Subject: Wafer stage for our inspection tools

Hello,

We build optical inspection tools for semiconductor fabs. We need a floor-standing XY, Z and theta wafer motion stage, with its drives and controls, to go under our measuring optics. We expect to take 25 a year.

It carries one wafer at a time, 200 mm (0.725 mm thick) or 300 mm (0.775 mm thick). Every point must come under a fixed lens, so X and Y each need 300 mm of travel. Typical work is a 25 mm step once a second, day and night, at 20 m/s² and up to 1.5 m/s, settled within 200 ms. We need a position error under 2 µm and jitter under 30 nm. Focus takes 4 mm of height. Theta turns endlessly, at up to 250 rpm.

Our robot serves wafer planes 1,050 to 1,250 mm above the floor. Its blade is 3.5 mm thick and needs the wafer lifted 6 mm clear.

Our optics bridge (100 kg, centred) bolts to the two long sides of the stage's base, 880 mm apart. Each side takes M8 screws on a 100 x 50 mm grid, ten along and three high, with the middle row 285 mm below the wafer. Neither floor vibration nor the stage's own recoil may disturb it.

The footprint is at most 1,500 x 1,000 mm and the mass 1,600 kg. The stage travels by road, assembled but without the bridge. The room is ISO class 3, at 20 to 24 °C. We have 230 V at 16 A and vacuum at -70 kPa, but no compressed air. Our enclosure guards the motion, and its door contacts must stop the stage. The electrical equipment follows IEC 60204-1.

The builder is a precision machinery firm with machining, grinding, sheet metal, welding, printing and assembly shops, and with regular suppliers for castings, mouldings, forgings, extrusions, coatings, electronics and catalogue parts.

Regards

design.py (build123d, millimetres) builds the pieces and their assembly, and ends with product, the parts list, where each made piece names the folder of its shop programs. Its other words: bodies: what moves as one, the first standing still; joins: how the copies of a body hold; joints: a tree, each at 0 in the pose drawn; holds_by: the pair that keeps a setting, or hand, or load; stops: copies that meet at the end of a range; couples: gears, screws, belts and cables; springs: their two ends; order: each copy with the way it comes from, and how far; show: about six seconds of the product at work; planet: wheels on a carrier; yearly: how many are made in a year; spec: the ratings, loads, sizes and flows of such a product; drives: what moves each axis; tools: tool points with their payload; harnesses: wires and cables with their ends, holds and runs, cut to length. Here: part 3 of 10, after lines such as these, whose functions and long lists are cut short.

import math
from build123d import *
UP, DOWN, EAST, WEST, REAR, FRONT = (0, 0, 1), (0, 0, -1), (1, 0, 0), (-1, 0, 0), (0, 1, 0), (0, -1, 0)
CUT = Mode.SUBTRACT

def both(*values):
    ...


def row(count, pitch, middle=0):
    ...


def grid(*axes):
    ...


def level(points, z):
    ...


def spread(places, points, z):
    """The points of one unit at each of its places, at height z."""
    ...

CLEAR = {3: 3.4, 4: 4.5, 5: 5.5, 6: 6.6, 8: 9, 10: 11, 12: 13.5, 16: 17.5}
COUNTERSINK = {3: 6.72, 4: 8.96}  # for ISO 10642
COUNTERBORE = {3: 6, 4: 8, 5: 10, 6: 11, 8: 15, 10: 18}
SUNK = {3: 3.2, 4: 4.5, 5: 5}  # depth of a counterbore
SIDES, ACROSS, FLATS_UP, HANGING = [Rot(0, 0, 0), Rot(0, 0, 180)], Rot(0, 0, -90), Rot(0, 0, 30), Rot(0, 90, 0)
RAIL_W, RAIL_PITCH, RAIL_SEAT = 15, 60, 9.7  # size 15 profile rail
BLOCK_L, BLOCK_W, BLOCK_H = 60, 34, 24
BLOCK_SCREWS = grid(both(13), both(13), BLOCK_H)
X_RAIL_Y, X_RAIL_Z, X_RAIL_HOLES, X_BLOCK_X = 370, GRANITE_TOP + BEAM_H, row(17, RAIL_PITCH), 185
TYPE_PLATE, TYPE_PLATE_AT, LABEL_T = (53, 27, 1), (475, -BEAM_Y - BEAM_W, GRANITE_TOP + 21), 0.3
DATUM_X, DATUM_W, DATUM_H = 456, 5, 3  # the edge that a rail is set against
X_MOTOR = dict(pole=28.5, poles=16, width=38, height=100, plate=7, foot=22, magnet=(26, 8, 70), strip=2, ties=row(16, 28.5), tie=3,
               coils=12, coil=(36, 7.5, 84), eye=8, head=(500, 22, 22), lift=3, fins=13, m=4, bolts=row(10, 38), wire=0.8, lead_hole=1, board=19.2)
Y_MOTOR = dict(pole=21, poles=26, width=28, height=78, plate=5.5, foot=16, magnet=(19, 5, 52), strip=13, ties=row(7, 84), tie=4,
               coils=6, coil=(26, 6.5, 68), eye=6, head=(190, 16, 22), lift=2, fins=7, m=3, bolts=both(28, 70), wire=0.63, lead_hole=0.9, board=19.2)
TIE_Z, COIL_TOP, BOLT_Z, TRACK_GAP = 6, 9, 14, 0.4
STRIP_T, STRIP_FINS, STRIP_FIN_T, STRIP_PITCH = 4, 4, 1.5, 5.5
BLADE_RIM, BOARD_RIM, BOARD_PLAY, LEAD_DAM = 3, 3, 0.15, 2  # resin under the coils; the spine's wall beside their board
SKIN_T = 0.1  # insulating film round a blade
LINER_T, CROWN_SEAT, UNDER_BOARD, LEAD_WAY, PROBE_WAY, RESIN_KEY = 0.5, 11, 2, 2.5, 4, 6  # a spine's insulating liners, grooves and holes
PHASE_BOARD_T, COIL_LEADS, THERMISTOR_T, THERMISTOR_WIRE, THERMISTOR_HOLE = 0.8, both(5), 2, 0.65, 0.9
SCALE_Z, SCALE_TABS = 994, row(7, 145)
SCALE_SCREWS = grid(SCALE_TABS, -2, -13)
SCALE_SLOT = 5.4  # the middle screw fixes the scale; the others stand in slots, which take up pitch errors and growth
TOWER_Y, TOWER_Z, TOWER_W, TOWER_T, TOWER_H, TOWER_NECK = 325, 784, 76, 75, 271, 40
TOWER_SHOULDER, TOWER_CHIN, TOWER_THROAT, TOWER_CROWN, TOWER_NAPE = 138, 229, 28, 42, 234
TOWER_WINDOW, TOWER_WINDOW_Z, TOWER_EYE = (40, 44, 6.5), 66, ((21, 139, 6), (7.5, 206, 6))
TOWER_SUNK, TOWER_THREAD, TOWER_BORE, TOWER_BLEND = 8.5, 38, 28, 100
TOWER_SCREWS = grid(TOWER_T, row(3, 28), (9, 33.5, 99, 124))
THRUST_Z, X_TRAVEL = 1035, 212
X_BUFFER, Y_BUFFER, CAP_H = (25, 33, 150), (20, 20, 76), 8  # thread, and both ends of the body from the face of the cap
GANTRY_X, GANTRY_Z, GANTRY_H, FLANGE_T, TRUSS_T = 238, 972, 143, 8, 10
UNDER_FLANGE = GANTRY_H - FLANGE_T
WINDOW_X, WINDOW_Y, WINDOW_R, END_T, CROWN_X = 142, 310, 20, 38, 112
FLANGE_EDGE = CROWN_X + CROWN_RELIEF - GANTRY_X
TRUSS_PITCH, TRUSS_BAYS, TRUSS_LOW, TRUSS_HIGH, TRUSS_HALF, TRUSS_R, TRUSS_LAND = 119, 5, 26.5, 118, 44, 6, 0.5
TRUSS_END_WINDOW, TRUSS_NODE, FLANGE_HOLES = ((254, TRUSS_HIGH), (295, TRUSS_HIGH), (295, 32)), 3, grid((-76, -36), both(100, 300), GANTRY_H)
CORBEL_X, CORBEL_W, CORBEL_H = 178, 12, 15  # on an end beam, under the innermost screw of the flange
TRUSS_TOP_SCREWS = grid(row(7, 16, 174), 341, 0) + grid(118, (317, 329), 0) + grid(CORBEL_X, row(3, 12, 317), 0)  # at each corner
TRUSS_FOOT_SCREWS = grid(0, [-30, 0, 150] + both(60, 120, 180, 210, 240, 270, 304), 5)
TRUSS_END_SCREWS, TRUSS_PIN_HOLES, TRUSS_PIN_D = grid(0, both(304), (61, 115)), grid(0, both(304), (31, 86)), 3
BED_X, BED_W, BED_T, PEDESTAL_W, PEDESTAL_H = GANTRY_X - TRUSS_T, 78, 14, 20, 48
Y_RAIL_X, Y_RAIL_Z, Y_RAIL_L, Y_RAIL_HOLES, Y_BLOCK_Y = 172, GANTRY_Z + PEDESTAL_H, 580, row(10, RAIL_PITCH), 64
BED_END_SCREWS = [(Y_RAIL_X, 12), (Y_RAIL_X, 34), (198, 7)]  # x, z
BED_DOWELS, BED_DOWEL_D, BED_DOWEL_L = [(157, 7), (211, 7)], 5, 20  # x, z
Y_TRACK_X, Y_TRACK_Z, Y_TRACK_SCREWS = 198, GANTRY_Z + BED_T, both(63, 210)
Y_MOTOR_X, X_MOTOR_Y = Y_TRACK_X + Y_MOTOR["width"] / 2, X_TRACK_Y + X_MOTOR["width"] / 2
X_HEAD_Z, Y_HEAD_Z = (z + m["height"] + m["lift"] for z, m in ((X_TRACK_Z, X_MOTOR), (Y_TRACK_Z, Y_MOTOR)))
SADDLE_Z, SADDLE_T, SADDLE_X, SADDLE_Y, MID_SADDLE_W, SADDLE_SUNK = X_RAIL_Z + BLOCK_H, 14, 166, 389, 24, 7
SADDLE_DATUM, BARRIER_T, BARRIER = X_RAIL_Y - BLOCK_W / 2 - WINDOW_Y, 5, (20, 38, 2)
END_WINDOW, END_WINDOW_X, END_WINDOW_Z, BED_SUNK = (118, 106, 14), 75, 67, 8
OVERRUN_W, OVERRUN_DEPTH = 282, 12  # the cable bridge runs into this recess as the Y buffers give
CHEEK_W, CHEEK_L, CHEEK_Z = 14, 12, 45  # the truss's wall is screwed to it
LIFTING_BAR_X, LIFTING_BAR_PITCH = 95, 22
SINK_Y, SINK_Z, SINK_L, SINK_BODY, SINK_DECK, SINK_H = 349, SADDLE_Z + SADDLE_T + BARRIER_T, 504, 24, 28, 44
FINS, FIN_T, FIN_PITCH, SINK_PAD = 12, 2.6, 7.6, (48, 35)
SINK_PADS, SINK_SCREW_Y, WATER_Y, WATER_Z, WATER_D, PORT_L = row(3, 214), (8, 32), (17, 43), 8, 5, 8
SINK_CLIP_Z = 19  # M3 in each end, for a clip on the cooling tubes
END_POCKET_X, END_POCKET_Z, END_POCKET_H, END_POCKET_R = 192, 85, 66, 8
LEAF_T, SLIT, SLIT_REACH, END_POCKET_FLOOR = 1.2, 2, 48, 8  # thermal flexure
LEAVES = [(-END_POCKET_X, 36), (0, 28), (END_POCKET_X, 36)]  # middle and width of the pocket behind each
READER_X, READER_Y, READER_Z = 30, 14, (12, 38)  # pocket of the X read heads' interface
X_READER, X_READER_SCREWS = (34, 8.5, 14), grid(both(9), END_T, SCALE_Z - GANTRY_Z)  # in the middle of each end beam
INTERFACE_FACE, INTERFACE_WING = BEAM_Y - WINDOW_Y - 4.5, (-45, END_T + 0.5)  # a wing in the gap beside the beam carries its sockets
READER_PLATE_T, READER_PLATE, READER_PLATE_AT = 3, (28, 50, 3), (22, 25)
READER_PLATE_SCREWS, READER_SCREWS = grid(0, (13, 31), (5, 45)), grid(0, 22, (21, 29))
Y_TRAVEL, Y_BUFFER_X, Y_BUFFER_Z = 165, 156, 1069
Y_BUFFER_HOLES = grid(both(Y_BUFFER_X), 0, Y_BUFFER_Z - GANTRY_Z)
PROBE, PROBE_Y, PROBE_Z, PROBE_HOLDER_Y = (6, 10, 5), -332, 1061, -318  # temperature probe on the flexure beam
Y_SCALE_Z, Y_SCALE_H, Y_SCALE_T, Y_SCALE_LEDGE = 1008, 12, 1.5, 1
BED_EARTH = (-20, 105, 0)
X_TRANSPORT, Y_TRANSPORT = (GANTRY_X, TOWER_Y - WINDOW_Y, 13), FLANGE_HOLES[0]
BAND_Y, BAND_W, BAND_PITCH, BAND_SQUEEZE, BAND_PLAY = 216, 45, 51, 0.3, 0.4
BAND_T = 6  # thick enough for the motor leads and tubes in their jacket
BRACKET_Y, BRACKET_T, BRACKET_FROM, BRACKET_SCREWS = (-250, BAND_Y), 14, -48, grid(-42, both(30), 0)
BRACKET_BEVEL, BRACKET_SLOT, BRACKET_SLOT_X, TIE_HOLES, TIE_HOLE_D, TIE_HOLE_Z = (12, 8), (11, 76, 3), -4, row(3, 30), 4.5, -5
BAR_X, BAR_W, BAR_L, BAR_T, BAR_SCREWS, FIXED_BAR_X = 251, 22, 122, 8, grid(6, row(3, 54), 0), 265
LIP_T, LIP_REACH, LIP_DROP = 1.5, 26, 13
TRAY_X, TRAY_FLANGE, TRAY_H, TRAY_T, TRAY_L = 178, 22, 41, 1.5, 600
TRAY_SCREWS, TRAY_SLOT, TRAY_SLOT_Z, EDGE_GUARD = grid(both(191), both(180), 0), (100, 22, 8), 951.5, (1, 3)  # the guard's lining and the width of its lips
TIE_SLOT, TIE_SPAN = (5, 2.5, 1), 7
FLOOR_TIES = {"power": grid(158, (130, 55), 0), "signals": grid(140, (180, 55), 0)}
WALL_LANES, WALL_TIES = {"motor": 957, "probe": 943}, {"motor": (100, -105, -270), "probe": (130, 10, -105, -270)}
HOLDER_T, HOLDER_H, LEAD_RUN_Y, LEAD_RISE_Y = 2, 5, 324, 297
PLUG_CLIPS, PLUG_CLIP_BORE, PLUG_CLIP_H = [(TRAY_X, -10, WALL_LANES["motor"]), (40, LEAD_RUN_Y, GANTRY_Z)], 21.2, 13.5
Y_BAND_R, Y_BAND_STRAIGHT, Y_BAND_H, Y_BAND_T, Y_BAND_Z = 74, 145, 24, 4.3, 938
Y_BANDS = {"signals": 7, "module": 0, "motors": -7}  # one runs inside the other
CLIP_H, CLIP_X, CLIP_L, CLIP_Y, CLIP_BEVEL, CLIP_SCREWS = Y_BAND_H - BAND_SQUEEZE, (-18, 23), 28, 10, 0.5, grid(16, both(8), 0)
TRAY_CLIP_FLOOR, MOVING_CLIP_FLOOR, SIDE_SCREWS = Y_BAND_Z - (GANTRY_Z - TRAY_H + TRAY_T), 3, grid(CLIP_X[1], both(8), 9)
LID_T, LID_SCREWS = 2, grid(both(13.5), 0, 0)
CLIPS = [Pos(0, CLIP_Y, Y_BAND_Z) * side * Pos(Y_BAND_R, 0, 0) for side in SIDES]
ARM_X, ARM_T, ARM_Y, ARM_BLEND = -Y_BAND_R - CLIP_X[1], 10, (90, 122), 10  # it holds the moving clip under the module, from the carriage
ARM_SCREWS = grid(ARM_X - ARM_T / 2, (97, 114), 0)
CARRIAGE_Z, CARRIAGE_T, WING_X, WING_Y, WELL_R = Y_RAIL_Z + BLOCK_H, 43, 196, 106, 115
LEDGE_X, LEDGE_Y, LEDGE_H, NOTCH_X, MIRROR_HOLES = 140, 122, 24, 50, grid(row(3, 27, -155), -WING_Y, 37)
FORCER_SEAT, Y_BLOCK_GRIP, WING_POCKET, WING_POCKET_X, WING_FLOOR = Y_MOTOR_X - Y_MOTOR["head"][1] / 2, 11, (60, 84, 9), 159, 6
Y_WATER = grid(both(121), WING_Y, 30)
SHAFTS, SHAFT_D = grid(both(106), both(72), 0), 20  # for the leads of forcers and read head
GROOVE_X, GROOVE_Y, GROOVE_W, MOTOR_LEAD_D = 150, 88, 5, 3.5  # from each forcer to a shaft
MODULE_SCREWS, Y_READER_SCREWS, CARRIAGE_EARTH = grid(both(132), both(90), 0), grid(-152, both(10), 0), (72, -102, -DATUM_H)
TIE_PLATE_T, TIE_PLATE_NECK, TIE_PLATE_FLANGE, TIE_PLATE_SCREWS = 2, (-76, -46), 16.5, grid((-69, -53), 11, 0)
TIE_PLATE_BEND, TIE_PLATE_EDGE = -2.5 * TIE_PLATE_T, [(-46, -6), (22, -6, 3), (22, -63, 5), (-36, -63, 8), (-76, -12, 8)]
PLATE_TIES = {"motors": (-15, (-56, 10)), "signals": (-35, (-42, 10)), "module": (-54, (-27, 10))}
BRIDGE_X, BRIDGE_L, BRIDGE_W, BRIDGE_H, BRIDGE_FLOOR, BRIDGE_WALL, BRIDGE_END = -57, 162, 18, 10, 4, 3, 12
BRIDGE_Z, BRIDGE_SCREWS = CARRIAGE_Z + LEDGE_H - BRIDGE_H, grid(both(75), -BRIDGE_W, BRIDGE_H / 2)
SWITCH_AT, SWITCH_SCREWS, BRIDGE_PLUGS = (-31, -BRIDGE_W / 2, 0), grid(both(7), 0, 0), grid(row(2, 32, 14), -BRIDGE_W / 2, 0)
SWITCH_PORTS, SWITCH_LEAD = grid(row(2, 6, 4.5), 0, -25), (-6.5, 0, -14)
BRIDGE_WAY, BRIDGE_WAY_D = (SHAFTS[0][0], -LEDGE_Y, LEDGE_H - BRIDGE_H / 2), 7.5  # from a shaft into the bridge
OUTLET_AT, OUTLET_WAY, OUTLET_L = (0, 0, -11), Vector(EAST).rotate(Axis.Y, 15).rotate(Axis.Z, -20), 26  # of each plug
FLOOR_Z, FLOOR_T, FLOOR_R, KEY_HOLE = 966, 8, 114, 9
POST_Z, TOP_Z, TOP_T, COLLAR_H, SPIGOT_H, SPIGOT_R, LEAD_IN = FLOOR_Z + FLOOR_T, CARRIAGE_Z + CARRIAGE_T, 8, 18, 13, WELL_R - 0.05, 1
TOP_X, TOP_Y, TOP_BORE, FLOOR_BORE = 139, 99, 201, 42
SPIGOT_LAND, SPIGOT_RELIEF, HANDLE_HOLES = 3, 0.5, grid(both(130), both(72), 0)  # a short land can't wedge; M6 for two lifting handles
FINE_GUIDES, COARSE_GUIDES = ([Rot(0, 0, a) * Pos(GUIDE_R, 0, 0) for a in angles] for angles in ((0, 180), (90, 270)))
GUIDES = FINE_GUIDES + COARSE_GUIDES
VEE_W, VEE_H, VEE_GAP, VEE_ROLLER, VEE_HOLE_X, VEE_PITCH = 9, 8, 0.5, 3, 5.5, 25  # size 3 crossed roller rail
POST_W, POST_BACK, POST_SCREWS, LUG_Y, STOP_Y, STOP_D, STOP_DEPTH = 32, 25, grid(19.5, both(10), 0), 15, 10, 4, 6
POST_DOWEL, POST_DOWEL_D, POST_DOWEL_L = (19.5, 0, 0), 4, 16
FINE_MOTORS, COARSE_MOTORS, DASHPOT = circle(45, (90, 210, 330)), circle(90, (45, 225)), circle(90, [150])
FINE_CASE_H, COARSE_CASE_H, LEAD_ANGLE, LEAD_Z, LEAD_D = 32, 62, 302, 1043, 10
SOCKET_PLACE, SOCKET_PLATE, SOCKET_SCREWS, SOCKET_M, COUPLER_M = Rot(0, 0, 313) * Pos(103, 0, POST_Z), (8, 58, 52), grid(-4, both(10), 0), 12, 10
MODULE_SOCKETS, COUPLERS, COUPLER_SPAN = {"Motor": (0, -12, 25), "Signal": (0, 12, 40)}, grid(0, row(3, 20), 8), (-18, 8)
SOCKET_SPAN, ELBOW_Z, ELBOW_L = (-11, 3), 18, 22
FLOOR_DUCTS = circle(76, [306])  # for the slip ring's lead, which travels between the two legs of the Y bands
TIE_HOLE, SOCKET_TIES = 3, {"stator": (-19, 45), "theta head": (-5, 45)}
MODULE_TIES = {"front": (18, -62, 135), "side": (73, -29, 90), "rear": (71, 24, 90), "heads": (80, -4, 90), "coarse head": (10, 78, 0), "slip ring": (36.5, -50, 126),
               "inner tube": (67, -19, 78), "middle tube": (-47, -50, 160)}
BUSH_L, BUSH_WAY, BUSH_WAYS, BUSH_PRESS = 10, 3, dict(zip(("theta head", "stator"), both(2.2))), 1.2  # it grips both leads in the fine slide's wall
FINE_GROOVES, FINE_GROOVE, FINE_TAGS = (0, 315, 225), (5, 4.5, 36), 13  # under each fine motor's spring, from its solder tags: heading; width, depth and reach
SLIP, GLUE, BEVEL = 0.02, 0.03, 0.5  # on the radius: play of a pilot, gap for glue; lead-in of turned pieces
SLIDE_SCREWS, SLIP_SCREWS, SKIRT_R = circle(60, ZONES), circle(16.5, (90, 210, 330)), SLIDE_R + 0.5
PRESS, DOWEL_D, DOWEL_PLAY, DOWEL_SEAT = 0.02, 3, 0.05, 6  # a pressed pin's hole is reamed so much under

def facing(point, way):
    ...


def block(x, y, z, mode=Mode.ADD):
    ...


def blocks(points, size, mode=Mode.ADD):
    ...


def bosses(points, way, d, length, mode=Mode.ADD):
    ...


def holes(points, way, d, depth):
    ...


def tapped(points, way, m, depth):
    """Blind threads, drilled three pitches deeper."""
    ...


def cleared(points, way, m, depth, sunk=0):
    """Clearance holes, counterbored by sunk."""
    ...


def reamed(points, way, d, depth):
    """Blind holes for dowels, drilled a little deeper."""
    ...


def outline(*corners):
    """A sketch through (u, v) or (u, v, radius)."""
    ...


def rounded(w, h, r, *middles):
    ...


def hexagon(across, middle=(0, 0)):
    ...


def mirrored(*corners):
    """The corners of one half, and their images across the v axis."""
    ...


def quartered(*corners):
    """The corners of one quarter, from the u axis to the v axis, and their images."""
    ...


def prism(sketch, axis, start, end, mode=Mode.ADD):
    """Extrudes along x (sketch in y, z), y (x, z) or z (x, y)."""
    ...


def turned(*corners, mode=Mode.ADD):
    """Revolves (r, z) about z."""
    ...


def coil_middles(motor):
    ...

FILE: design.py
def coil_leads(motor):
    return [(x + lead, 0, 0) for x, _, _ in coil_middles(motor) for lead in COIL_LEADS]


def thermistor_leads(motor):
    return grid(coil_leads(motor)[0][0] - 5, both(1.2), 0)


def thermistor_body(motor, mode=Mode.ADD):
    """Three sensors in series on the crowns of the first three coils, one of each phase; foam on their backs keeps the cool spine off them. Two leads rise to the phase board."""
    crown, w, t, x = motor["eye"] - 4, motor["coil"][1], THERMISTOR_T, thermistor_leads(motor)[0][0]
    z = COIL_TOP + t / 2
    sensors = level(coil_middles(motor)[:3], z)
    blocks(sensors, (crown, w, t), mode)
    blocks([(x, 0, z)], (t, w, t), mode)
    block((x, sensors[-1][0]), (w / 2 - THERMISTOR_WIRE, w / 2), (CROWN_SEAT - THERMISTOR_WIRE, CROWN_SEAT), mode)
    bosses(level(thermistor_leads(motor), z), UP, THERMISTOR_WIRE, motor["board"] + PHASE_BOARD_T - z, mode)


def make_thermistor(motor):
    with BuildPart() as p:
        thermistor_body(motor)
    return p.part


def coil_outline(motor, middles):
    w, _, h = motor["coil"]
    return rounded(w, h, (w - motor["eye"]) / 2 + 2, *[(x, z) for x, _, z in middles])


def make_coil(motor):
    (w, t, h), eye = motor["coil"], motor["eye"]
    with BuildPart() as p:
        prism(coil_outline(motor, [(0, 0, 0)]), "y", *both(t / 2))
        prism(rounded(eye, h - w + eye, 2), "y", *both(t / 2), CUT)
        bosses(grid(COIL_LEADS, 0, h / 2 - 2), UP, motor["wire"], 2 + motor["board"] + PHASE_BOARD_T - COIL_TOP)
    return p.part


def make_x_coil():
    return make_coil(X_MOTOR)  # 130 turns


def make_y_coil():
    return make_coil(Y_MOTOR)  # 130 turns


def phase_board_outline(motor, play=0):
    """The resin flows round its ends."""
    length, w, _ = motor["head"]
    return outline(*quartered((length / 2 - BOARD_RIM, w / 2 - BOARD_RIM + play)))


def make_phase_board(motor):
    """It lies over the coils, joins them in star and takes the leads of their thermistors."""
    with BuildPart() as p:
        prism(phase_board_outline(motor), "z", 0, PHASE_BOARD_T)
        holes(coil_leads(motor), UP, motor["lead_hole"], PHASE_BOARD_T)
        holes(thermistor_leads(motor), UP, THERMISTOR_HOLE, PHASE_BOARD_T)
    return p.part


def make_x_phase_board():
    return make_phase_board(X_MOTOR)


def make_y_phase_board():
    return make_phase_board(Y_MOTOR)


def blade_size(motor):
    """Its half length, its half thickness and its lower edge."""
    return motor["coils"] * motor["pole"] * 2 / 3 + 2, motor["coil"][1] / 2, COIL_TOP - motor["coil"][2] - BLADE_RIM


def make_skin(motor):
    """Folded round the blade's lower edge, it covers both faces of the windings and closes their eyes."""
    half, t, low = blade_size(motor)
    with BuildPart() as p:
        prism(outline(*mirrored((t + SKIN_T, low - SKIN_T), (t + SKIN_T, 0), (t, 0), (t, low))), "x", -half, half)
    return p.part


def spine_grooves(motor):
    """Spans in y and z of the groove for the coils' crowns, and of that for their board."""
    _, w, h = motor["head"]
    return (both(motor["coil"][1] / 2 + LINER_T), (0, CROWN_SEAT)), (both(w / 2 - BOARD_RIM + BOARD_PLAY), (motor["board"] - UNDER_BOARD, h))


def spine_room(motor, mode):
    """The grooves, and the holes between them in which the resin keys against the thrust."""
    length, _, h = motor["head"]
    for spans in spine_grooves(motor):
        block(both(length / 2), *spans, mode)
    bosses(grid(row(motor["coils"] // 2, motor["pole"] * 8 / 3), 0, 0), UP, RESIN_KEY, h, mode)


def spine_body(motor):
    """The forcer's head: its cheeks take the heat from the coils' crowns, and the screws clamp its solid web."""
    length, w, h = motor["head"]
    block(both(length / 2), both(w / 2), (0, h))
    spine_room(motor, CUT)
    holes(coil_leads(motor), UP, LEAD_WAY, h)  # the leads' sleeves fill these
    holes([(thermistor_leads(motor)[0][0], 0, 0)], UP, PROBE_WAY, h)
    cleared(grid(motor["bolts"], -w / 2, BOLT_Z), REAR, motor["m"], w)


def y_lead_way():
    """A Y forcer's lead leaves toward the carriage."""
    holes([(-GROOVE_Y, Y_MOTOR["head"][1] / 2, Y_MOTOR["board"])], FRONT, MOTOR_LEAD_D, BOARD_RIM)


def make_x_spine():
    with BuildPart() as p:
        spine_body(X_MOTOR)
    return p.part


def make_y_spine():
    with BuildPart() as p:
        spine_body(Y_MOTOR)
        y_lead_way()
    return p.part


def liner_middles(motor):
    return grid(0, both((motor["coil"][1] + LINER_T) / 2), CROWN_SEAT / 2)


def liner_size(motor):
    return motor["head"][0], LINER_T, CROWN_SEAT


def make_liner(motor):
    with BuildPart() as p:
        Box(*liner_size(motor))
    return p.part


def forcer_body(motor):
    """The alumina-filled resin round the coils: it fills the spine, and forms the blade that runs between the magnets."""
    half, t, low = blade_size(motor)
    spine_room(motor, Mode.ADD)
    blocks(liner_middles(motor), liner_size(motor), CUT)
    block(both(half), both(t), (low, 0))
    prism(coil_outline(motor, coil_middles(motor)), "y", -t, t, CUT)
    prism(phase_board_outline(motor, BOARD_PLAY), "z", motor["board"], motor["board"] + PHASE_BOARD_T, CUT)
    thermistor_body(motor, CUT)
    holes(coil_leads(motor), UP, motor["wire"], motor["board"])


def make_x_forcer():
    """The resin stops short of the end at which the lead leaves its board."""
    start = -X_MOTOR["head"][0] / 2
    with BuildPart() as p:
        forcer_body(X_MOTOR)
        block((start, start + LEAD_DAM), *spine_grooves(X_MOTOR)[1], CUT)
    return p.part


def make_y_forcer():
    with BuildPart() as p:
        forcer_body(Y_MOTOR)
        y_lead_way()
    return p.part


def fin_gaps(motor):
    """Their spans in z; the last is open to the top."""
    return [(k * STRIP_PITCH + STRIP_FIN_T, (k + 1) * STRIP_PITCH if k + 1 < STRIP_FINS else motor["head"][2]) for k in range(STRIP_FINS)]


def screw_notches(motor):
    """Spans in x and z: the two upper fins are cut right through at each screw's head."""
    w = COUNTERBORE[motor["m"]]
    return [(row(2, w, x), (fin_gaps(motor)[1][0], motor["head"][2])) for x in motor["bolts"]]


def make_fin_strip(motor):
    length, _, h = motor["head"]
    with BuildPart() as p:
        block(both(length / 2), (0, motor["fins"]), (0, h))
        for gap in fin_gaps(motor):
            block(both(length / 2), (STRIP_T, motor["fins"]), gap, CUT)
        for x, z in screw_notches(motor):
            block(x, (STRIP_T, motor["fins"]), z, CUT)
        cleared(grid(motor["bolts"], STRIP_T, BOLT_Z), FRONT, motor["m"], STRIP_T)
    return p.part


def make_x_fin_strip():
    return make_fin_strip(X_MOTOR)


def make_y_fin_strip():
    return make_fin_strip(Y_MOTOR)


def rail_section(play=0):
    w = RAIL_W / 2 + play
    return outline(*mirrored((w, 0), (w, 4), (w - 2, 6), (w - 2, 9), (w, 11), (w, 13.5), (w - 1.5, RAIL_W + play)))


def make_rail(length, screws):
    with BuildPart() as p:
        prism(rail_section(), "x", -length / 2, length / 2)
        cleared(grid(screws, 0, 0), UP, 4, RAIL_W)
        holes(grid(screws, 0, RAIL_SEAT), UP, 7.5, RAIL_W)
    return p.part


def make_rail_block():
    with BuildPart() as p:
        block(both(20), both(BLOCK_W / 2), (4.5, BLOCK_H))
        block(both(BLOCK_L / 2), both(BLOCK_W / 2 - 0.5), (4.5, BLOCK_H - 1))  # return caps and wipers
        bosses([(BLOCK_L / 2, 0, BLOCK_H - 4.5)], EAST, 4, 5)  # grease nipple
        prism(rail_section(0.03), "x", -BLOCK_L, BLOCK_L, CUT)
        holes(BLOCK_SCREWS, DOWN, 4, 7)
    return p.part


def make_label(size):
    with BuildPart() as p:
        prism(rounded(*size), "z", 0, LABEL_T)
    return p.part


def make_x_scale():
    """Optical scale on its carrier, with seven fixing tabs."""
    with BuildSketch() as slots:
        with Locations(*[(x, z) for x, _, z in SCALE_SCREWS if x != 0]):
            SlotOverall(SCALE_SLOT, CLEAR[3])
    with BuildPart() as p:
        block(both(SCALE_TABS[-1] + 13), (-3, 0), both(9))
        blocks(grid(SCALE_TABS, -1, 0), (26, 2, 34))
        blocks(grid(SCALE_TABS, -1.75, -18.5), (64, 3.5, 3))
        cleared([point for point in SCALE_SCREWS if point[0] == 0], REAR, 3, 2)
        prism(slots.sketch, "y", -2, 0, CUT)
        holes(level(SCALE_SCREWS, 13), REAR, 2, 2)
    return p.part


def tower_side():
    return outline((0, 0), (TOWER_T, 0), (TOWER_T, TOWER_NAPE, 6), (TOWER_CROWN, TOWER_H, 10), (0, TOWER_H, 3), (0, TOWER_CHIN),
                   (TOWER_THROAT, TOWER_CHIN, 12), (TOWER_THROAT, TOWER_SHOULDER, 12), (0, TOWER_SHOULDER))


def make_stop_tower():
    w, neck, z = TOWER_W / 2, TOWER_NECK / 2, THRUST_Z - TOWER_Z
    with BuildPart() as p:
        prism(tower_side(), "y", -w, w)
        prism(outline(*mirrored((w, 0), (w, TOWER_SHOULDER, TOWER_BLEND), (neck, TOWER_CHIN, TOWER_BLEND), (neck, TOWER_H))), "x", 0, TOWER_T, Mode.INTERSECT)
        prism(rounded(*TOWER_WINDOW, (0, TOWER_WINDOW_Z)), "x", 0, TOWER_T, CUT)
        prism(outline(*mirrored(*TOWER_EYE)), "x", 0, TOWER_T, CUT)
        cleared(TOWER_SCREWS, WEST, 8, TOWER_T, TOWER_SUNK)
        holes([(0, 0, z)], EAST, 25, TOWER_THREAD)
        holes([(TOWER_THREAD, 0, z)], EAST, TOWER_BORE, TOWER_T)
    return p.part


def make_buffer(m, front, back):
    with BuildPart() as p:
        turned((0, front), (m / 2, front), (m / 2, back - 12), (m / 2 - 1, back - 11), (m / 2 - 1, back), (0, back))
        holes([(0, 0, front)], UP, m / 3 + 0.04, 2 * front)
        prism(hexagon(8), "z", back - 6, back, CUT)
    return p.part


def make_buffer_cap(m, front, _):
    """With its piston rod."""
    with BuildPart() as p:
        turned((0, 0), (m / 2 - 1.5, 0, 2), (m / 2 - 1.5, CAP_H), (m / 6, CAP_H), (m / 6, 2 * front), (0, 2 * front))
    return p.part


# Gantry

def top_screws(z):
    """Those of the truss on the +x side."""
    return [(x, s * y, z) for x, y, _ in TRUSS_TOP_SCREWS for s in (-1, 1)]


def truss_windows():
    """Corners (y, z, radius) of the triangles in the wall."""
    whole = [((y - TRUSS_HALF, base, TRUSS_R), (y + TRUSS_HALF, base, TRUSS_R), (y, tip, TRUSS_R))
             for count, base, tip in ((TRUSS_BAYS, TRUSS_LOW, TRUSS_HIGH), (TRUSS_BAYS - 1, TRUSS_HIGH, TRUSS_LOW)) for y in row(count, TRUSS_PITCH)]
    return whole + [[(s * y, z, TRUSS_R - 1) for y, z in TRUSS_END_WINDOW] for s in (-1, 1)]


def foot_seats():
    """Corners (y, z, radius) of the seats of the lower screws, which are open to the wall's edge."""
    r = COUNTERBORE[4] / 2
    return [((y - r, -r), (y + r, -r), (y + r, z + r, r - 0.5), (y - r, z + r, r - 0.5)) for _, y, z in TRUSS_FOOT_SCREWS]


def make_truss():
    """Wall and top flange of a C-profile."""
    end = WINDOW_Y + END_T
    with BuildPart() as p:
        prism(outline((0, UNDER_FLANGE), (0, UNDER_FLANGE + TRUSS_LAND), (-TRUSS_T, GANTRY_H), (FLANGE_EDGE, GANTRY_H), (FLANGE_EDGE, UNDER_FLANGE)), "y", -end, end)
        block((-TRUSS_T, 0), both(WINDOW_Y), (0, UNDER_FLANGE))
        prism(rounded(2 * WINDOW_X, 2 * WINDOW_Y, WINDOW_R, (-GANTRY_X, 0)), "z", UNDER_FLANGE, GANTRY_H, CUT)
        for corners in truss_windows():
            prism(outline(*corners), "x", -TRUSS_T, 0, CUT)
        holes(grid(0, row(TRUSS_BAYS, TRUSS_PITCH), TRUSS_HIGH + TRUSS_NODE) + grid(0, row(TRUSS_BAYS - 1, TRUSS_PITCH), TRUSS_LOW - TRUSS_NODE), WEST, 4, TRUSS_T)
        cleared(FLANGE_HOLES, DOWN, 4, FLANGE_T)
        holes(TRUSS_PIN_HOLES, WEST, TRUSS_PIN_D, TRUSS_T)
        for corners in foot_seats():
            prism(outline(*corners), "x", -SUNK[4], 0, CUT)
        cleared(TRUSS_FOOT_SCREWS, WEST, 4, TRUSS_T)
        cleared(TRUSS_END_SCREWS, WEST, 4, TRUSS_T, SUNK[4])
        cleared([(x - GANTRY_X, y, z) for x, y, z in top_screws(GANTRY_H)], DOWN, 4, FLANGE_T, SUNK[4])
    return p.part


def make_y_bed():
    """Lower part of a C-profile: it carries rail, track and scale."""
    rail, w = Y_RAIL_X - BED_X, PEDESTAL_W / 2
    with BuildPart() as p:
        prism(outline((0, 0), (0, BED_T), (rail + w, BED_T), (rail + w, PEDESTAL_H), (rail - w, PEDESTAL_H), (rail - w, BED_T), (-BED_W, BED_T), (-BED_W, 0)), "y", -WINDOW_Y, WINDOW_Y)
        block((rail + RAIL_W / 2, rail + w), both(WINDOW_Y), (PEDESTAL_H, PEDESTAL_H + DATUM_H))
        block((rail - w - Y_SCALE_LEDGE, rail - w), both(WINDOW_Y), (BED_T, Y_SCALE_Z - Y_SCALE_H / 2 - GANTRY_Z))  # the scale is laid against it
        holes([BED_EARTH], UP, 6, BED_T)
        tapped(grid(rail, Y_RAIL_HOLES, PEDESTAL_H), DOWN, 4, 9)
        tapped(TRUSS_FOOT_SCREWS, WEST, 4, 8)
        cleared(grid(Y_MOTOR_X - BED_X, Y_TRACK_SCREWS, 0), UP, 4, BED_T, SUNK[4])
        for s in (-1, 1):
            tapped([(x - BED_X, s * WINDOW_Y, z) for x, z in BED_END_SCREWS], (0, -s, 0), 5, 13)
            reamed([(x - BED_X, s * WINDOW_Y, z) for x, z in BED_DOWELS], (0, -s, 0), BED_DOWEL_D - PRESS, BED_DOWEL_L / 2 + 1)
        tapped([(x - BED_X, y, 0) for x, y, _ in TRAY_SCREWS if x > 0] + spread([Pos(BAR_X - BED_X, y) for y in BRACKET_Y], BRACKET_SCREWS, 0), UP, 4, 8)
    return p.part


def end_beam_body(pockets, wall, west):
    """west: the sign of its end that points to -x in the gantry."""
    saddle, reach = (SADDLE_Z - GANTRY_Z, SADDLE_Z - GANTRY_Z + SADDLE_T), SADDLE_Y - WINDOW_Y
    lifting = grid(0, row(2, LIFTING_BAR_PITCH, END_T / 2), GANTRY_H)
    prism(outline(*mirrored((GANTRY_X, 0), (GANTRY_X, UNDER_FLANGE), (CROWN_X, UNDER_FLANGE), (CROWN_X, GANTRY_H))), "y", 0, END_T)
    block(both(MID_SADDLE_W / 2), (END_T, reach), saddle)
    for s in (-1, 1):
        block((s * SADDLE_X, s * GANTRY_X), (END_T, reach), saddle)
        block((s * (BED_X - CHEEK_W), s * BED_X), (-CHEEK_L, 0), (CHEEK_Z, UNDER_FLANGE))
        block(row(2, CORBEL_W, s * CORBEL_X), (-CHEEK_L, 0), (UNDER_FLANGE - CORBEL_H, UNDER_FLANGE))
        tapped([(s * BED_X, y - WINDOW_Y, z) for _, y, z in TRUSS_END_SCREWS if y > 0], (-s, 0, 0), 4, 8)
        tapped([(s * x, y - WINDOW_Y, UNDER_FLANGE) for x, y, _ in TRUSS_TOP_SCREWS], DOWN, 4, 10)
        cleared([(s * x, END_T, z) for x, z in BED_END_SCREWS], FRONT, 5, END_T, BED_SUNK)
        reamed([(s * x, 0, z) for x, z in BED_DOWELS], REAR, BED_DOWEL_D + SLIP, BED_DOWEL_L / 2 + 1)
    prism(rounded(*END_WINDOW, *[(x, END_WINDOW_Z) for x in both(END_WINDOW_X)]), "y", 0, END_T, CUT)
    prism(rounded(OVERRUN_W, *END_WINDOW[1:], (0, END_WINDOW_Z)), "y", 0, OVERRUN_DEPTH, CUT)
    for x, w in pockets:
        prism(rounded(w, END_POCKET_H, END_POCKET_R, (x, END_POCKET_Z)), "y", 0, END_T - wall, CUT)
    cleared(spread([Pos(x, X_RAIL_Y - WINDOW_Y) for x in both(X_BLOCK_X)], BLOCK_SCREWS, saddle[1]), DOWN, 4, SADDLE_T, SADDLE_SUNK)
    tapped(grid(SINK_PADS, [SINK_Y - WINDOW_Y + y for y in SINK_SCREW_Y], saddle[1]), DOWN, 5, SADDLE_T)
    holes(Y_BUFFER_HOLES, REAR, 20, END_T)
    tapped(grid(both(LIFTING_BAR_X), END_T / 2, GANTRY_H), DOWN, 4, 10)  # these four take the lifting bar
    holes(lifting, DOWN, COUNTERBORE[5], 2)
    tapped(lifting, DOWN, 6, 14)
    cleared(X_READER_SCREWS, FRONT, 3, END_T)
    tapped([(west * X_TRANSPORT[0], *X_TRANSPORT[1:])], (-west, 0, 0), 8, 20)


def make_end_beam():
    """The rear one: a datum edge under each saddle sets the gantry square to its blocks."""
    seat = SADDLE_Z - GANTRY_Z
    with BuildPart() as p:
        end_beam_body(LEAVES[::2], END_POCKET_FLOOR, -1)
        prism(rounded(2 * READER_X, READER_Z[1] - READER_Z[0], 4, (GANTRY_X, sum(READER_Z) / 2)), "y", READER_Y, END_T, CUT)
        tapped([(GANTRY_X, y, z) for _, y, z in READER_PLATE_SCREWS], WEST, 3, 8)
        for s in (-1, 1):
            block((s * SADDLE_X, s * GANTRY_X), (END_T, SADDLE_DATUM), (seat - DATUM_H, seat))
    return p.part


def flexure_slits():
    """Spans in x, y and z of the slits beside each leaf, and of those between the beam and its saddles."""
    beside = [(sorted((x + s * w / 2, x + s * (w / 2 - SLIT))), (END_T - LEAF_T, END_T + SLIT / 2), row(2, END_POCKET_H - 2 * END_POCKET_R, END_POCKET_Z)) for x, w in LEAVES for s in (-1, 1)]
    behind = [(sorted((x + s * (w / 2 - SLIT), x + s * SLIT_REACH)), (END_T, END_T + SLIT), (0, GANTRY_H)) for x, w in LEAVES[::2] for s in (-1, 1)]
    return beside, behind


def make_flexure_beam(slit=True):
    """The front end beam: its saddles hang on upright leaves, which give 0.1 in y as the warm gantry grows."""
    with BuildPart() as p:
        end_beam_body(LEAVES, LEAF_T, 1)
        for spans in sum(flexure_slits(), []) if slit else []:
            block(*spans, CUT)
    return p.part


def make_x_reader():
    with BuildPart() as p:
        blocks([(0, END_T + X_READER[1] / 2, SCALE_Z - GANTRY_Z)], X_READER)
        holes(X_READER_SCREWS, REAR, 3, 6)
    return p.part


def make_x_interface():
    with BuildPart() as p:
        for x, y in ((5 - READER_X, READER_Y + 1), INTERFACE_WING):
            block((x, 0), (y, INTERFACE_FACE), (READER_Z[0] + 1, READER_Z[1] - 1))
        holes(READER_SCREWS, WEST, 3, 8)
    return p.part


def make_reader_plate():
    with BuildPart() as p:
        prism(rounded(*READER_PLATE, READER_PLATE_AT), "x", 0, READER_PLATE_T)
        with Locations(*[facing((READER_PLATE_T, y, z), EAST) for _, y, z in READER_PLATE_SCREWS + READER_SCREWS]):
            CounterSinkHole(CLEAR[3] / 2, COUNTERSINK[3] / 2, READER_PLATE_T, 90)
    return p.part


def make_barrier():
    with BuildPart() as p:
        prism(rounded(*BARRIER, (0, sum(SINK_SCREW_Y) / 2)), "z", 0, BARRIER_T)
        cleared(grid(0, SINK_SCREW_Y, 0), UP, 5, BARRIER_T)
    return p.part


def make_heat_sink():
    width, seat, half = (FINS - 1) * FIN_PITCH + FIN_T, X_MOTOR_Y - X_MOTOR["head"][1] / 2 - SINK_Y, SINK_L / 2
    with BuildPart() as p:
        prism(outline((0, 0), (seat, 0), (seat, SINK_BODY), (width, SINK_BODY), (width, SINK_H), (0, SINK_H)), "x", -half, half)
        blocks(grid(0, row(FINS - 1, FIN_PITCH, width / 2), SINK_H), (SINK_L, FIN_PITCH - FIN_T, 2 * (SINK_H - SINK_DECK)), CUT)
        blocks(grid(SINK_PADS[::2], FIN_T + SINK_PAD[1] / 2, SINK_H), (*SINK_PAD, 2 * (SINK_H - SINK_DECK)), CUT)
        cleared(grid(SINK_PADS, SINK_SCREW_Y, SINK_H), DOWN, 5, SINK_H, SINK_H - SINK_DECK + SUNK[5])
        tapped(grid(X_MOTOR["bolts"], seat, X_HEAD_Z + BOLT_Z - SINK_Z), FRONT, 4, 10.5)
        holes(grid(-half, WATER_Y, WATER_Z), EAST, WATER_D, SINK_L)
        for s in (-1, 1):
            holes(grid(s * half, WATER_Y, WATER_Z), (-s, 0, 0), 6, PORT_L)
            tapped([(s * half, WATER_Y[0], SINK_CLIP_Z)], (-s, 0, 0), 3, 6)
    return p.part


def make_y_scale():
    with BuildPart() as p:
        block((0, Y_SCALE_T), both(Y_TRAVEL + 30), both(Y_SCALE_H / 2))
    return p.part


def make_cable_tray():
    t, x, lip = TRAY_T, TRAY_X, TRAY_X + TRAY_FLANGE
    with BuildPart() as p:
        prism(outline(*mirrored((x, -TRAY_H, 2 * t), (x, -t, t), (lip, -t), (lip, 0), (x - t, 0, 2 * t), (x - t, t - TRAY_H, t))), "y", -TRAY_L / 2, TRAY_L / 2)
        cleared(TRAY_SCREWS, DOWN, 4, t)
        cleared(spread(CLIPS[:1], CLIP_SCREWS, -TRAY_H), UP, 4, t)
        prism(rounded(*TRAY_SLOT, (BAND_Y, TRAY_SLOT_Z - GANTRY_Z)), "x", x - t, x, CUT)  # the lines come in from the X bands
        prism(rounded(*TIE_SLOT, *[(y, z - GANTRY_Z) for name, lane in WALL_LANES.items() for y in WALL_TIES[name] for z in row(2, TIE_SPAN, lane)]), "x", x - t, x, CUT)
        prism(ACROSS * rounded(*TIE_SLOT, *[(-y, u) for lane, y, _ in sum(FLOOR_TIES.values(), []) for u in row(2, TIE_SPAN, lane)]), "z", -TRAY_H, t - TRAY_H, CUT)
    return p.part


def make_cable_bracket():
    with BuildPart() as p:
        prism(outline(*mirrored((BAR_L / 2, -BRACKET_T), (BAR_L / 2, -BRACKET_BEVEL[1]), (BAR_L / 2 - BRACKET_BEVEL[0], 0))), "x", BRACKET_FROM, BAR_W / 2)
        prism(rounded(*BRACKET_SLOT, (BRACKET_SLOT_X, 0)), "z", -BRACKET_T, 0, CUT)
        cleared(level(BRACKET_SCREWS, -BRACKET_T), UP, 4, BRACKET_T, SUNK[4])
        holes(BAR_SCREWS[::2], DOWN, 4, BRACKET_T)
        holes(level(BAR_SCREWS[1:2], TIE_HOLE_Z), DOWN, 4, BRACKET_T)  # it ends in the middle tie hole
        holes(grid(BAR_W / 2, TIE_HOLES, TIE_HOLE_Z), WEST, TIE_HOLE_D, 10)
    return p.part


def make_clamp_bar():
    with BuildPart() as p:
        prism(rounded(BAR_W, BAR_L, 2), "z", 0, BAR_T)
        blocks(grid(0, both(BAND_PITCH / 2), 0), (BAR_W, BAND_W + BAND_PLAY, 2 * (BAND_T - BAND_SQUEEZE)), CUT)
        cleared(BAR_SCREWS, UP, 4, BAR_T)
    return p.part


def make_band_guide():
    """Under the clamp bar: a lip, turned down, that keeps the bands off its edge."""
    t, x = LIP_T, LIP_REACH
    with BuildPart() as p:
        prism(rounded(BAR_W, BAR_L, 2), "z", 0, t)
        prism(outline((0, 0), (x, 0, 3 * t), (x, LIP_DROP), (x - t, LIP_DROP), (x - t, t, 2 * t), (0, t)), "y", *both(BAND_PITCH))
        cleared(BAR_SCREWS, UP, 4, t)
    return p.part

def make_plug_clip():
    """An M17 pair snaps in from +x, its axis along y."""
    r = PLUG_CLIP_BORE / 2
    with BuildPart() as p:
        prism(rounded(20, 16, 1.5), "x", 0, HOLDER_T)
        bosses([(PLUG_CLIP_H, -8, 0)], REAR, 2 * r + 3.6, 16)
        holes([(PLUG_CLIP_H, -8, 0)], REAR, 2 * r, 16)
        block((PLUG_CLIP_H, PLUG_CLIP_H + 2 * r), both(8), both(r - 1.5), CUT)
    return p.part


def make_edge_guard():
    """Grommet strip, closed round the tray's slot."""
    (w, h, r), (t, lip) = TRAY_SLOT, EDGE_GUARD
    with BuildPart() as p:
        prism(rounded(w, h, r), "x", -TRAY_T, 0)
        for start in (-TRAY_T - t, 0):
            prism(rounded(w + 2 * lip, h + 2 * lip, r + lip), "x", start, start + t)
        prism(rounded(w - 2 * t, h - 2 * t, r - t), "x", -TRAY_T - t, t, CUT)
    return p.part


def make_beam_probe():
    with BuildPart() as p:
        prism(rounded(*PROBE[1:], 1), "x", 0, PROBE[0])
    return p.part


def clip_body(floor):
    """z = 0 is the bands' lower edge."""
    w = (Y_BAND_T - BAND_SQUEEZE) / 2
    slot = outline(*mirrored((w, 0), (w, CLIP_H - CLIP_BEVEL), (w + CLIP_BEVEL, CLIP_H)))
    block(CLIP_X, both(CLIP_L / 2), (-floor, CLIP_H))
    for x in Y_BANDS.values():
        prism(Pos(x, 0) * slot, "y", *both(CLIP_L / 2), CUT)
    tapped(level(LID_SCREWS, CLIP_H), DOWN, 3, 7)


def make_band_clip():
    with BuildPart() as p:
        clip_body(TRAY_CLIP_FLOOR)
        tapped(level(CLIP_SCREWS, -TRAY_CLIP_FLOOR), UP, 4, 10)
    return p.part


def make_moving_clip():
    with BuildPart() as p:
        clip_body(MOVING_CLIP_FLOOR)
        tapped(SIDE_SCREWS, WEST, 4, 8)
    return p.part


def make_clip_lid():
    with BuildPart() as p:
        prism(rounded(-2 * CLIP_X[0] + 2, CLIP_L, 2), "z", 0, LID_T)
        with Locations(*level(LID_SCREWS, LID_T)):
            CounterSinkHole(CLEAR[3] / 2, COUNTERSINK[3] / 2, LID_T, 90)
    return p.part


def make_clip_arm():
    """z = 0 is the carriage's belly."""
    (front, back), tip, belly = ARM_Y, CLIP_Y - CLIP_L / 2, CARRIAGE_Z - DATUM_H
    low, high = Y_BAND_Z - MOVING_CLIP_FLOOR - belly, Y_BAND_Z + CLIP_H - belly
    with BuildPart() as p:
        prism(outline((tip, low), (back, low, ARM_BLEND), (back, 0), (front, 0), (front, high, ARM_BLEND), (tip, high)), "x", -ARM_T, 0)
        cleared([(0, CLIP_Y + y, Y_BAND_Z + z - belly) for _, y, z in SIDE_SCREWS], WEST, 4, ARM_T)
        tapped([(x - ARM_X, y, 0) for x, y, _ in ARM_SCREWS], DOWN, 4, 12)
    return p.part


# Y carriage

def groove_line():
    """From the +x forcer to its shaft."""
    return (FORCER_SEAT + BOARD_RIM, -GROOVE_Y), (GROOVE_X, -GROOVE_Y), SHAFTS[2][:2]


def make_carriage():
    """Its belly is the datum edge for the +x blocks; a water bore passes each forcer's wing."""
    datum, top = Y_RAIL_X - BLOCK_W / 2, CARRIAGE_T
    with BuildSketch() as groove:
        with BuildLine():
            FilletPolyline(*groove_line(), radius=30)
        trace(line_width=GROOVE_W)
    with BuildPart() as p:
        prism(outline(*quartered((FORCER_SEAT, WING_Y), (LEDGE_X, WING_Y, 6.5), (LEDGE_X, LEDGE_Y, 3))), "z", -DATUM_H, top)
        holes([(0, 0, top)], DOWN, 2 * WELL_R, top + DATUM_H)
        holes(level(SHAFTS, top), DOWN, SHAFT_D, top + DATUM_H)
        prism(rounded(*WING_POCKET, *[(x, 0) for x in both(WING_POCKET_X)]), "z", WING_FLOOR, top, CUT)
        block(both(NOTCH_X), both(LEDGE_Y), (LEDGE_H, top), CUT)
        for s, side, belly in ((1, SIDES[0], datum), (-1, SIDES[1], LEDGE_X - 3)):
            block((s * belly, s * FORCER_SEAT), both(LEDGE_Y), (-DATUM_H, 0), CUT)
            block((s * WING_X, s * FORCER_SEAT), both(WING_Y), (0, Y_HEAD_Z - CARRIAGE_Z), CUT)
            block(both(FORCER_SEAT), (s * WING_Y, s * LEDGE_Y), (LEDGE_H, top), CUT)
            prism(side * groove.sketch, "z", top - GROOVE_W, top, CUT)
            tapped(grid(s * FORCER_SEAT, Y_MOTOR["bolts"], Y_HEAD_Z + BOLT_Z - CARRIAGE_Z), (-s, 0, 0), 3, 7)
            holes([(x, s * y, z) for x, y, z in Y_WATER], (0, -s, 0), 6, PORT_L)
        holes(Y_WATER, FRONT, WATER_D, 2 * WING_Y)
        cleared(spread([Pos(*p) for p in grid(both(Y_RAIL_X), both(Y_BLOCK_Y), 0)], BLOCK_SCREWS, top), DOWN, 4, top, top - Y_BLOCK_GRIP)
        cleared(level(ARM_SCREWS, top), DOWN, 4, top + DATUM_H, top - Y_BLOCK_GRIP)
        tapped(level(MODULE_SCREWS, top), DOWN, 5, 12)
        cleared(Y_READER_SCREWS, UP, 3, WING_FLOOR)
        tapped([(BRIDGE_X + x, -LEDGE_Y, BRIDGE_Z - CARRIAGE_Z + z) for x, _, z in BRIDGE_SCREWS], REAR, 3, 6.5)
        holes([BRIDGE_WAY], REAR, BRIDGE_WAY_D, LEDGE_Y + SHAFTS[0][1])
        tapped(spread(SIDES, [(GANTRY_X + Y_TRANSPORT[0], Y_TRANSPORT[1])], top), DOWN, 4, 9)
        tapped([CARRIAGE_EARTH], UP, 6, 10)
        tapped([(x, y - LEDGE_Y, -DATUM_H) for x, y, _ in TIE_PLATE_SCREWS], UP, 4, 8)
        tapped(MIRROR_HOLES, REAR, 6, 7)  # for the interferometer's mirror, when the stage is mapped
    return p.part


def tie_plate_face():
    return outline(*[(x, TIE_PLATE_BEND) for x in TIE_PLATE_NECK], *TIE_PLATE_EDGE)


def make_plate_guard():
    """Edge trim round the tie plate, from under its neck on."""
    (t, lip), face = EDGE_GUARD, tie_plate_face()
    outer, inner = (offset(face, amount) for amount in (t, -lip))
    with BuildPart() as p:
        prism(outer, "y", -t, TIE_PLATE_T + t)
        prism(face, "y", 0, TIE_PLATE_T, CUT)
        prism(inner, "y", -t, TIE_PLATE_T + t, CUT)
        block(both(LEDGE_Y), both(2 * TIE_PLATE_T), (2 * TIE_PLATE_BEND, 0), CUT)
    return p.part


def make_tie_plate():
    """y = 0 is the carriage's front, z = 0 its belly."""
    t, (left, right), bend = TIE_PLATE_T, TIE_PLATE_NECK, TIE_PLATE_BEND
    with BuildPart() as p:
        prism(outline((0, bend), (0, 0, 2 * t), (TIE_PLATE_FLANGE, 0), (TIE_PLATE_FLANGE, -t), (t, -t, t), (t, bend)), "x", left, right)
        prism(tie_plate_face(), "y", 0, t)
        cleared(TIE_PLATE_SCREWS, DOWN, 4, t)
        prism(rounded(*TIE_SLOT, *[(x, z) for lane, ties in PLATE_TIES.values() for x in ties for z in row(2, TIE_SPAN, lane)]), "y", 0, t, CUT)
    return p.part


def make_y_reader():
    face = Y_SCALE_T + 1 - (Y_RAIL_X - PEDESTAL_W / 2)
    with BuildPart() as p:
        block((face, face + 16), both(17), (Y_SCALE_Z - 8 - CARRIAGE_Z, 0))
        holes(Y_READER_SCREWS, DOWN, 3, 8)
    return p.part


def make_cable_bridge():
    """A channel across the carriage's front, with the sockets of the read head and the vacuum switch."""
    half, front = BRIDGE_L / 2 - BRIDGE_END, BRIDGE_WALL - BRIDGE_W
    with BuildPart() as p:
        prism(rounded(BRIDGE_L, BRIDGE_H, 4, (0, BRIDGE_H / 2)), "y", -BRIDGE_W, 0)
        prism(outline(*mirrored((half, 0), (half, front, 3.5))), "z", BRIDGE_FLOOR, BRIDGE_H, CUT)
        cleared(BRIDGE_SCREWS, REAR, 3, BRIDGE_W, SUNK[3])
        cleared(spread([Pos(*SWITCH_AT)], SWITCH_SCREWS, 0), UP, 3, BRIDGE_FLOOR)
        holes(BRIDGE_PLUGS, UP, 8, BRIDGE_FLOOR)
    return p.part


def make_vacuum_switch():
    with BuildPart() as p:
        block(both(11), both(8), (-14, 0))
        prism(rounded(13, 16, 2, (4.5, 0)), "z", -25, -14)
        holes(SWITCH_SCREWS, DOWN, 3, 8)
        holes(SWITCH_PORTS, UP, 4, 8)
    return p.part


def make_bridge_plug():
    with BuildPart() as p:
        turned((0, -18), (6, -18, 2), (6, -6), (5, -6), (5, -3), (7, -3), (7, 0), (4, 0), (4, BRIDGE_FLOOR), (0, BRIDGE_FLOOR))
        bosses([OUTLET_AT], OUTLET_WAY, 8, OUTLET_L)
    return p.part


# Z-theta module. In a guide, x runs outward from the line of the rollers.

def floor_screws():
    return spread(GUIDES, POST_SCREWS, 0) + FINE_MOTORS + COARSE_MOTORS + DASHPOT + spread([SOCKET_PLACE], SOCKET_SCREWS, 0)


def fine_grooves():
    return [Pos(*motor) * Rot(0, 0, angle) for motor, angle in zip(FINE_MOTORS, FINE_GROOVES)]


def make_z_floor():
    width, depth, reach = FINE_GROOVE
    with BuildSketch() as grooves:
        with Locations(*fine_grooves()):
            SlotCenterPoint(((FINE_TAGS + reach) / 2, 0), (reach, 0), width)
    with BuildPart() as p:
        turned((FLOOR_BORE / 2, 0), (FLOOR_R, 0), (FLOOR_R, FLOOR_T), (FLOOR_BORE / 2, FLOOR_T))
        cleared(floor_screws(), UP, 4, FLOOR_T, SUNK[4])
        holes(spread(FINE_GUIDES, [POST_DOWEL], 0), UP, POST_DOWEL_D + SLIP, FLOOR_T)
        holes(SLIDE_SCREWS + FLOOR_DUCTS, UP, KEY_HOLE, FLOOR_T)
        holes(spread([Pos(x, y) * Rot(0, 0, angle) for x, y, angle in MODULE_TIES.values()], grid(0, both(TIE_SPAN / 2), 0), 0), UP, TIE_HOLE, FLOOR_T)
        prism(grooves.sketch, "z", FLOOR_T - depth, FLOOR_T, CUT)
    return p.part


def make_socket_plate():
    t, w, h = SOCKET_PLATE
    with BuildPart() as p:
        prism(outline(*mirrored((w / 2, 0), (w / 2, h, 5))), "x", -t, 0)
        holes(MODULE_SOCKETS.values(), WEST, SOCKET_M, t)
        holes(COUPLERS, WEST, COUPLER_M, t)
        holes([(0, u, z) for y, z in SOCKET_TIES.values() for u in row(2, TIE_SPAN, y)], WEST, TIE_HOLE, t)
        tapped(SOCKET_SCREWS, UP, 4, 8)
    return p.part


def make_lead_bush():
    with BuildPart() as p:
        bosses([(0, 0, 0)], WEST, LEAD_D + BUSH_PRESS, BUSH_L)
        holes(grid(0, 0, list(BUSH_WAYS.values())), WEST, BUSH_WAY, BUSH_L)
    return p.part


def make_module_socket():
    back, front = SOCKET_SPAN
    with BuildPart() as p:
        bosses([(0, 0, 0)], DOWN, SOCKET_M, -back)
        prism(hexagon(15), "z", 0, front)
        holes([(0, 0, front)], DOWN, 9.1, front + 7)
        block((0, 5.3), both(1.05), (-7, front), CUT)  # keyway
    return p.part


def make_module_plug():
    """Angled, with a keyed nose, a latching sleeve and a collet for its leads."""
    with BuildPart() as p:
        turned((0, -6.5), (4.5, -6.5), (4.5, SOCKET_SPAN[1]), (7.5, SOCKET_SPAN[1]), (7.5, ELBOW_Z + 7, 3), (0, ELBOW_Z + 7))
        block((0, 5.25), both(1), (-6.5, SOCKET_SPAN[1]))
        bosses([(0, 0, ELBOW_Z)], FRONT, 11, ELBOW_L)
    return p.part


def make_tube_coupler():
    """Push-in at both ends, for 4 mm tube."""
    back, front = COUPLER_SPAN
    with BuildPart() as p:
        bosses([(0, 0, back)], UP, 8, front - back)
        bosses([(0, 0, 0)], DOWN, COUPLER_M, SOCKET_PLATE[0])
        prism(hexagon(12), "z", 0, 4)
        holes([(0, 0, back)], UP, 2.5, front - back)
        for end, way in ((back, UP), (front, DOWN)):
            holes([(0, 0, end)], way, 4, 11)
    return p.part


def make_z_top():
    """A ring whose lower end pilots in the carriage's well, with a flange to each side."""
    nose = SPIGOT_R - SPIGOT_RELIEF
    with BuildSketch() as flange:
        RectangleRounded(2 * TOP_X, 2 * TOP_Y, 6)
        Circle(SPIGOT_R)
        fillet(flange.vertices().filter_by(lambda v: abs(v.X) < SPIGOT_R), 12)
    with BuildPart() as p:
        turned((0, -SPIGOT_H), (nose - LEAD_IN, -SPIGOT_H), (nose, LEAD_IN - SPIGOT_H), (nose, -SPIGOT_LAND - SPIGOT_RELIEF), (SPIGOT_R, -SPIGOT_LAND), (SPIGOT_R, COLLAR_H), (0, COLLAR_H))
        prism(flange.sketch, "z", 0, TOP_T)
        holes([(0, 0, COLLAR_H)], DOWN, TOP_BORE, SPIGOT_H + COLLAR_H)
        cleared(spread(GUIDES, POST_SCREWS, COLLAR_H), DOWN, 4, SPIGOT_H + COLLAR_H, SUNK[4])
        cleared(level(MODULE_SCREWS, TOP_T), DOWN, 5, TOP_T, SUNK[5])
        reamed(spread(FINE_GUIDES, [POST_DOWEL], -SPIGOT_H), UP, POST_DOWEL_D + SLIP, POST_DOWEL_L / 2 + 1)
        holes(HANDLE_HOLES, UP, 6, TOP_T)
    return p.part


def vee_holes(length, middle=0):
    return row(length // VEE_PITCH, VEE_PITCH, middle)
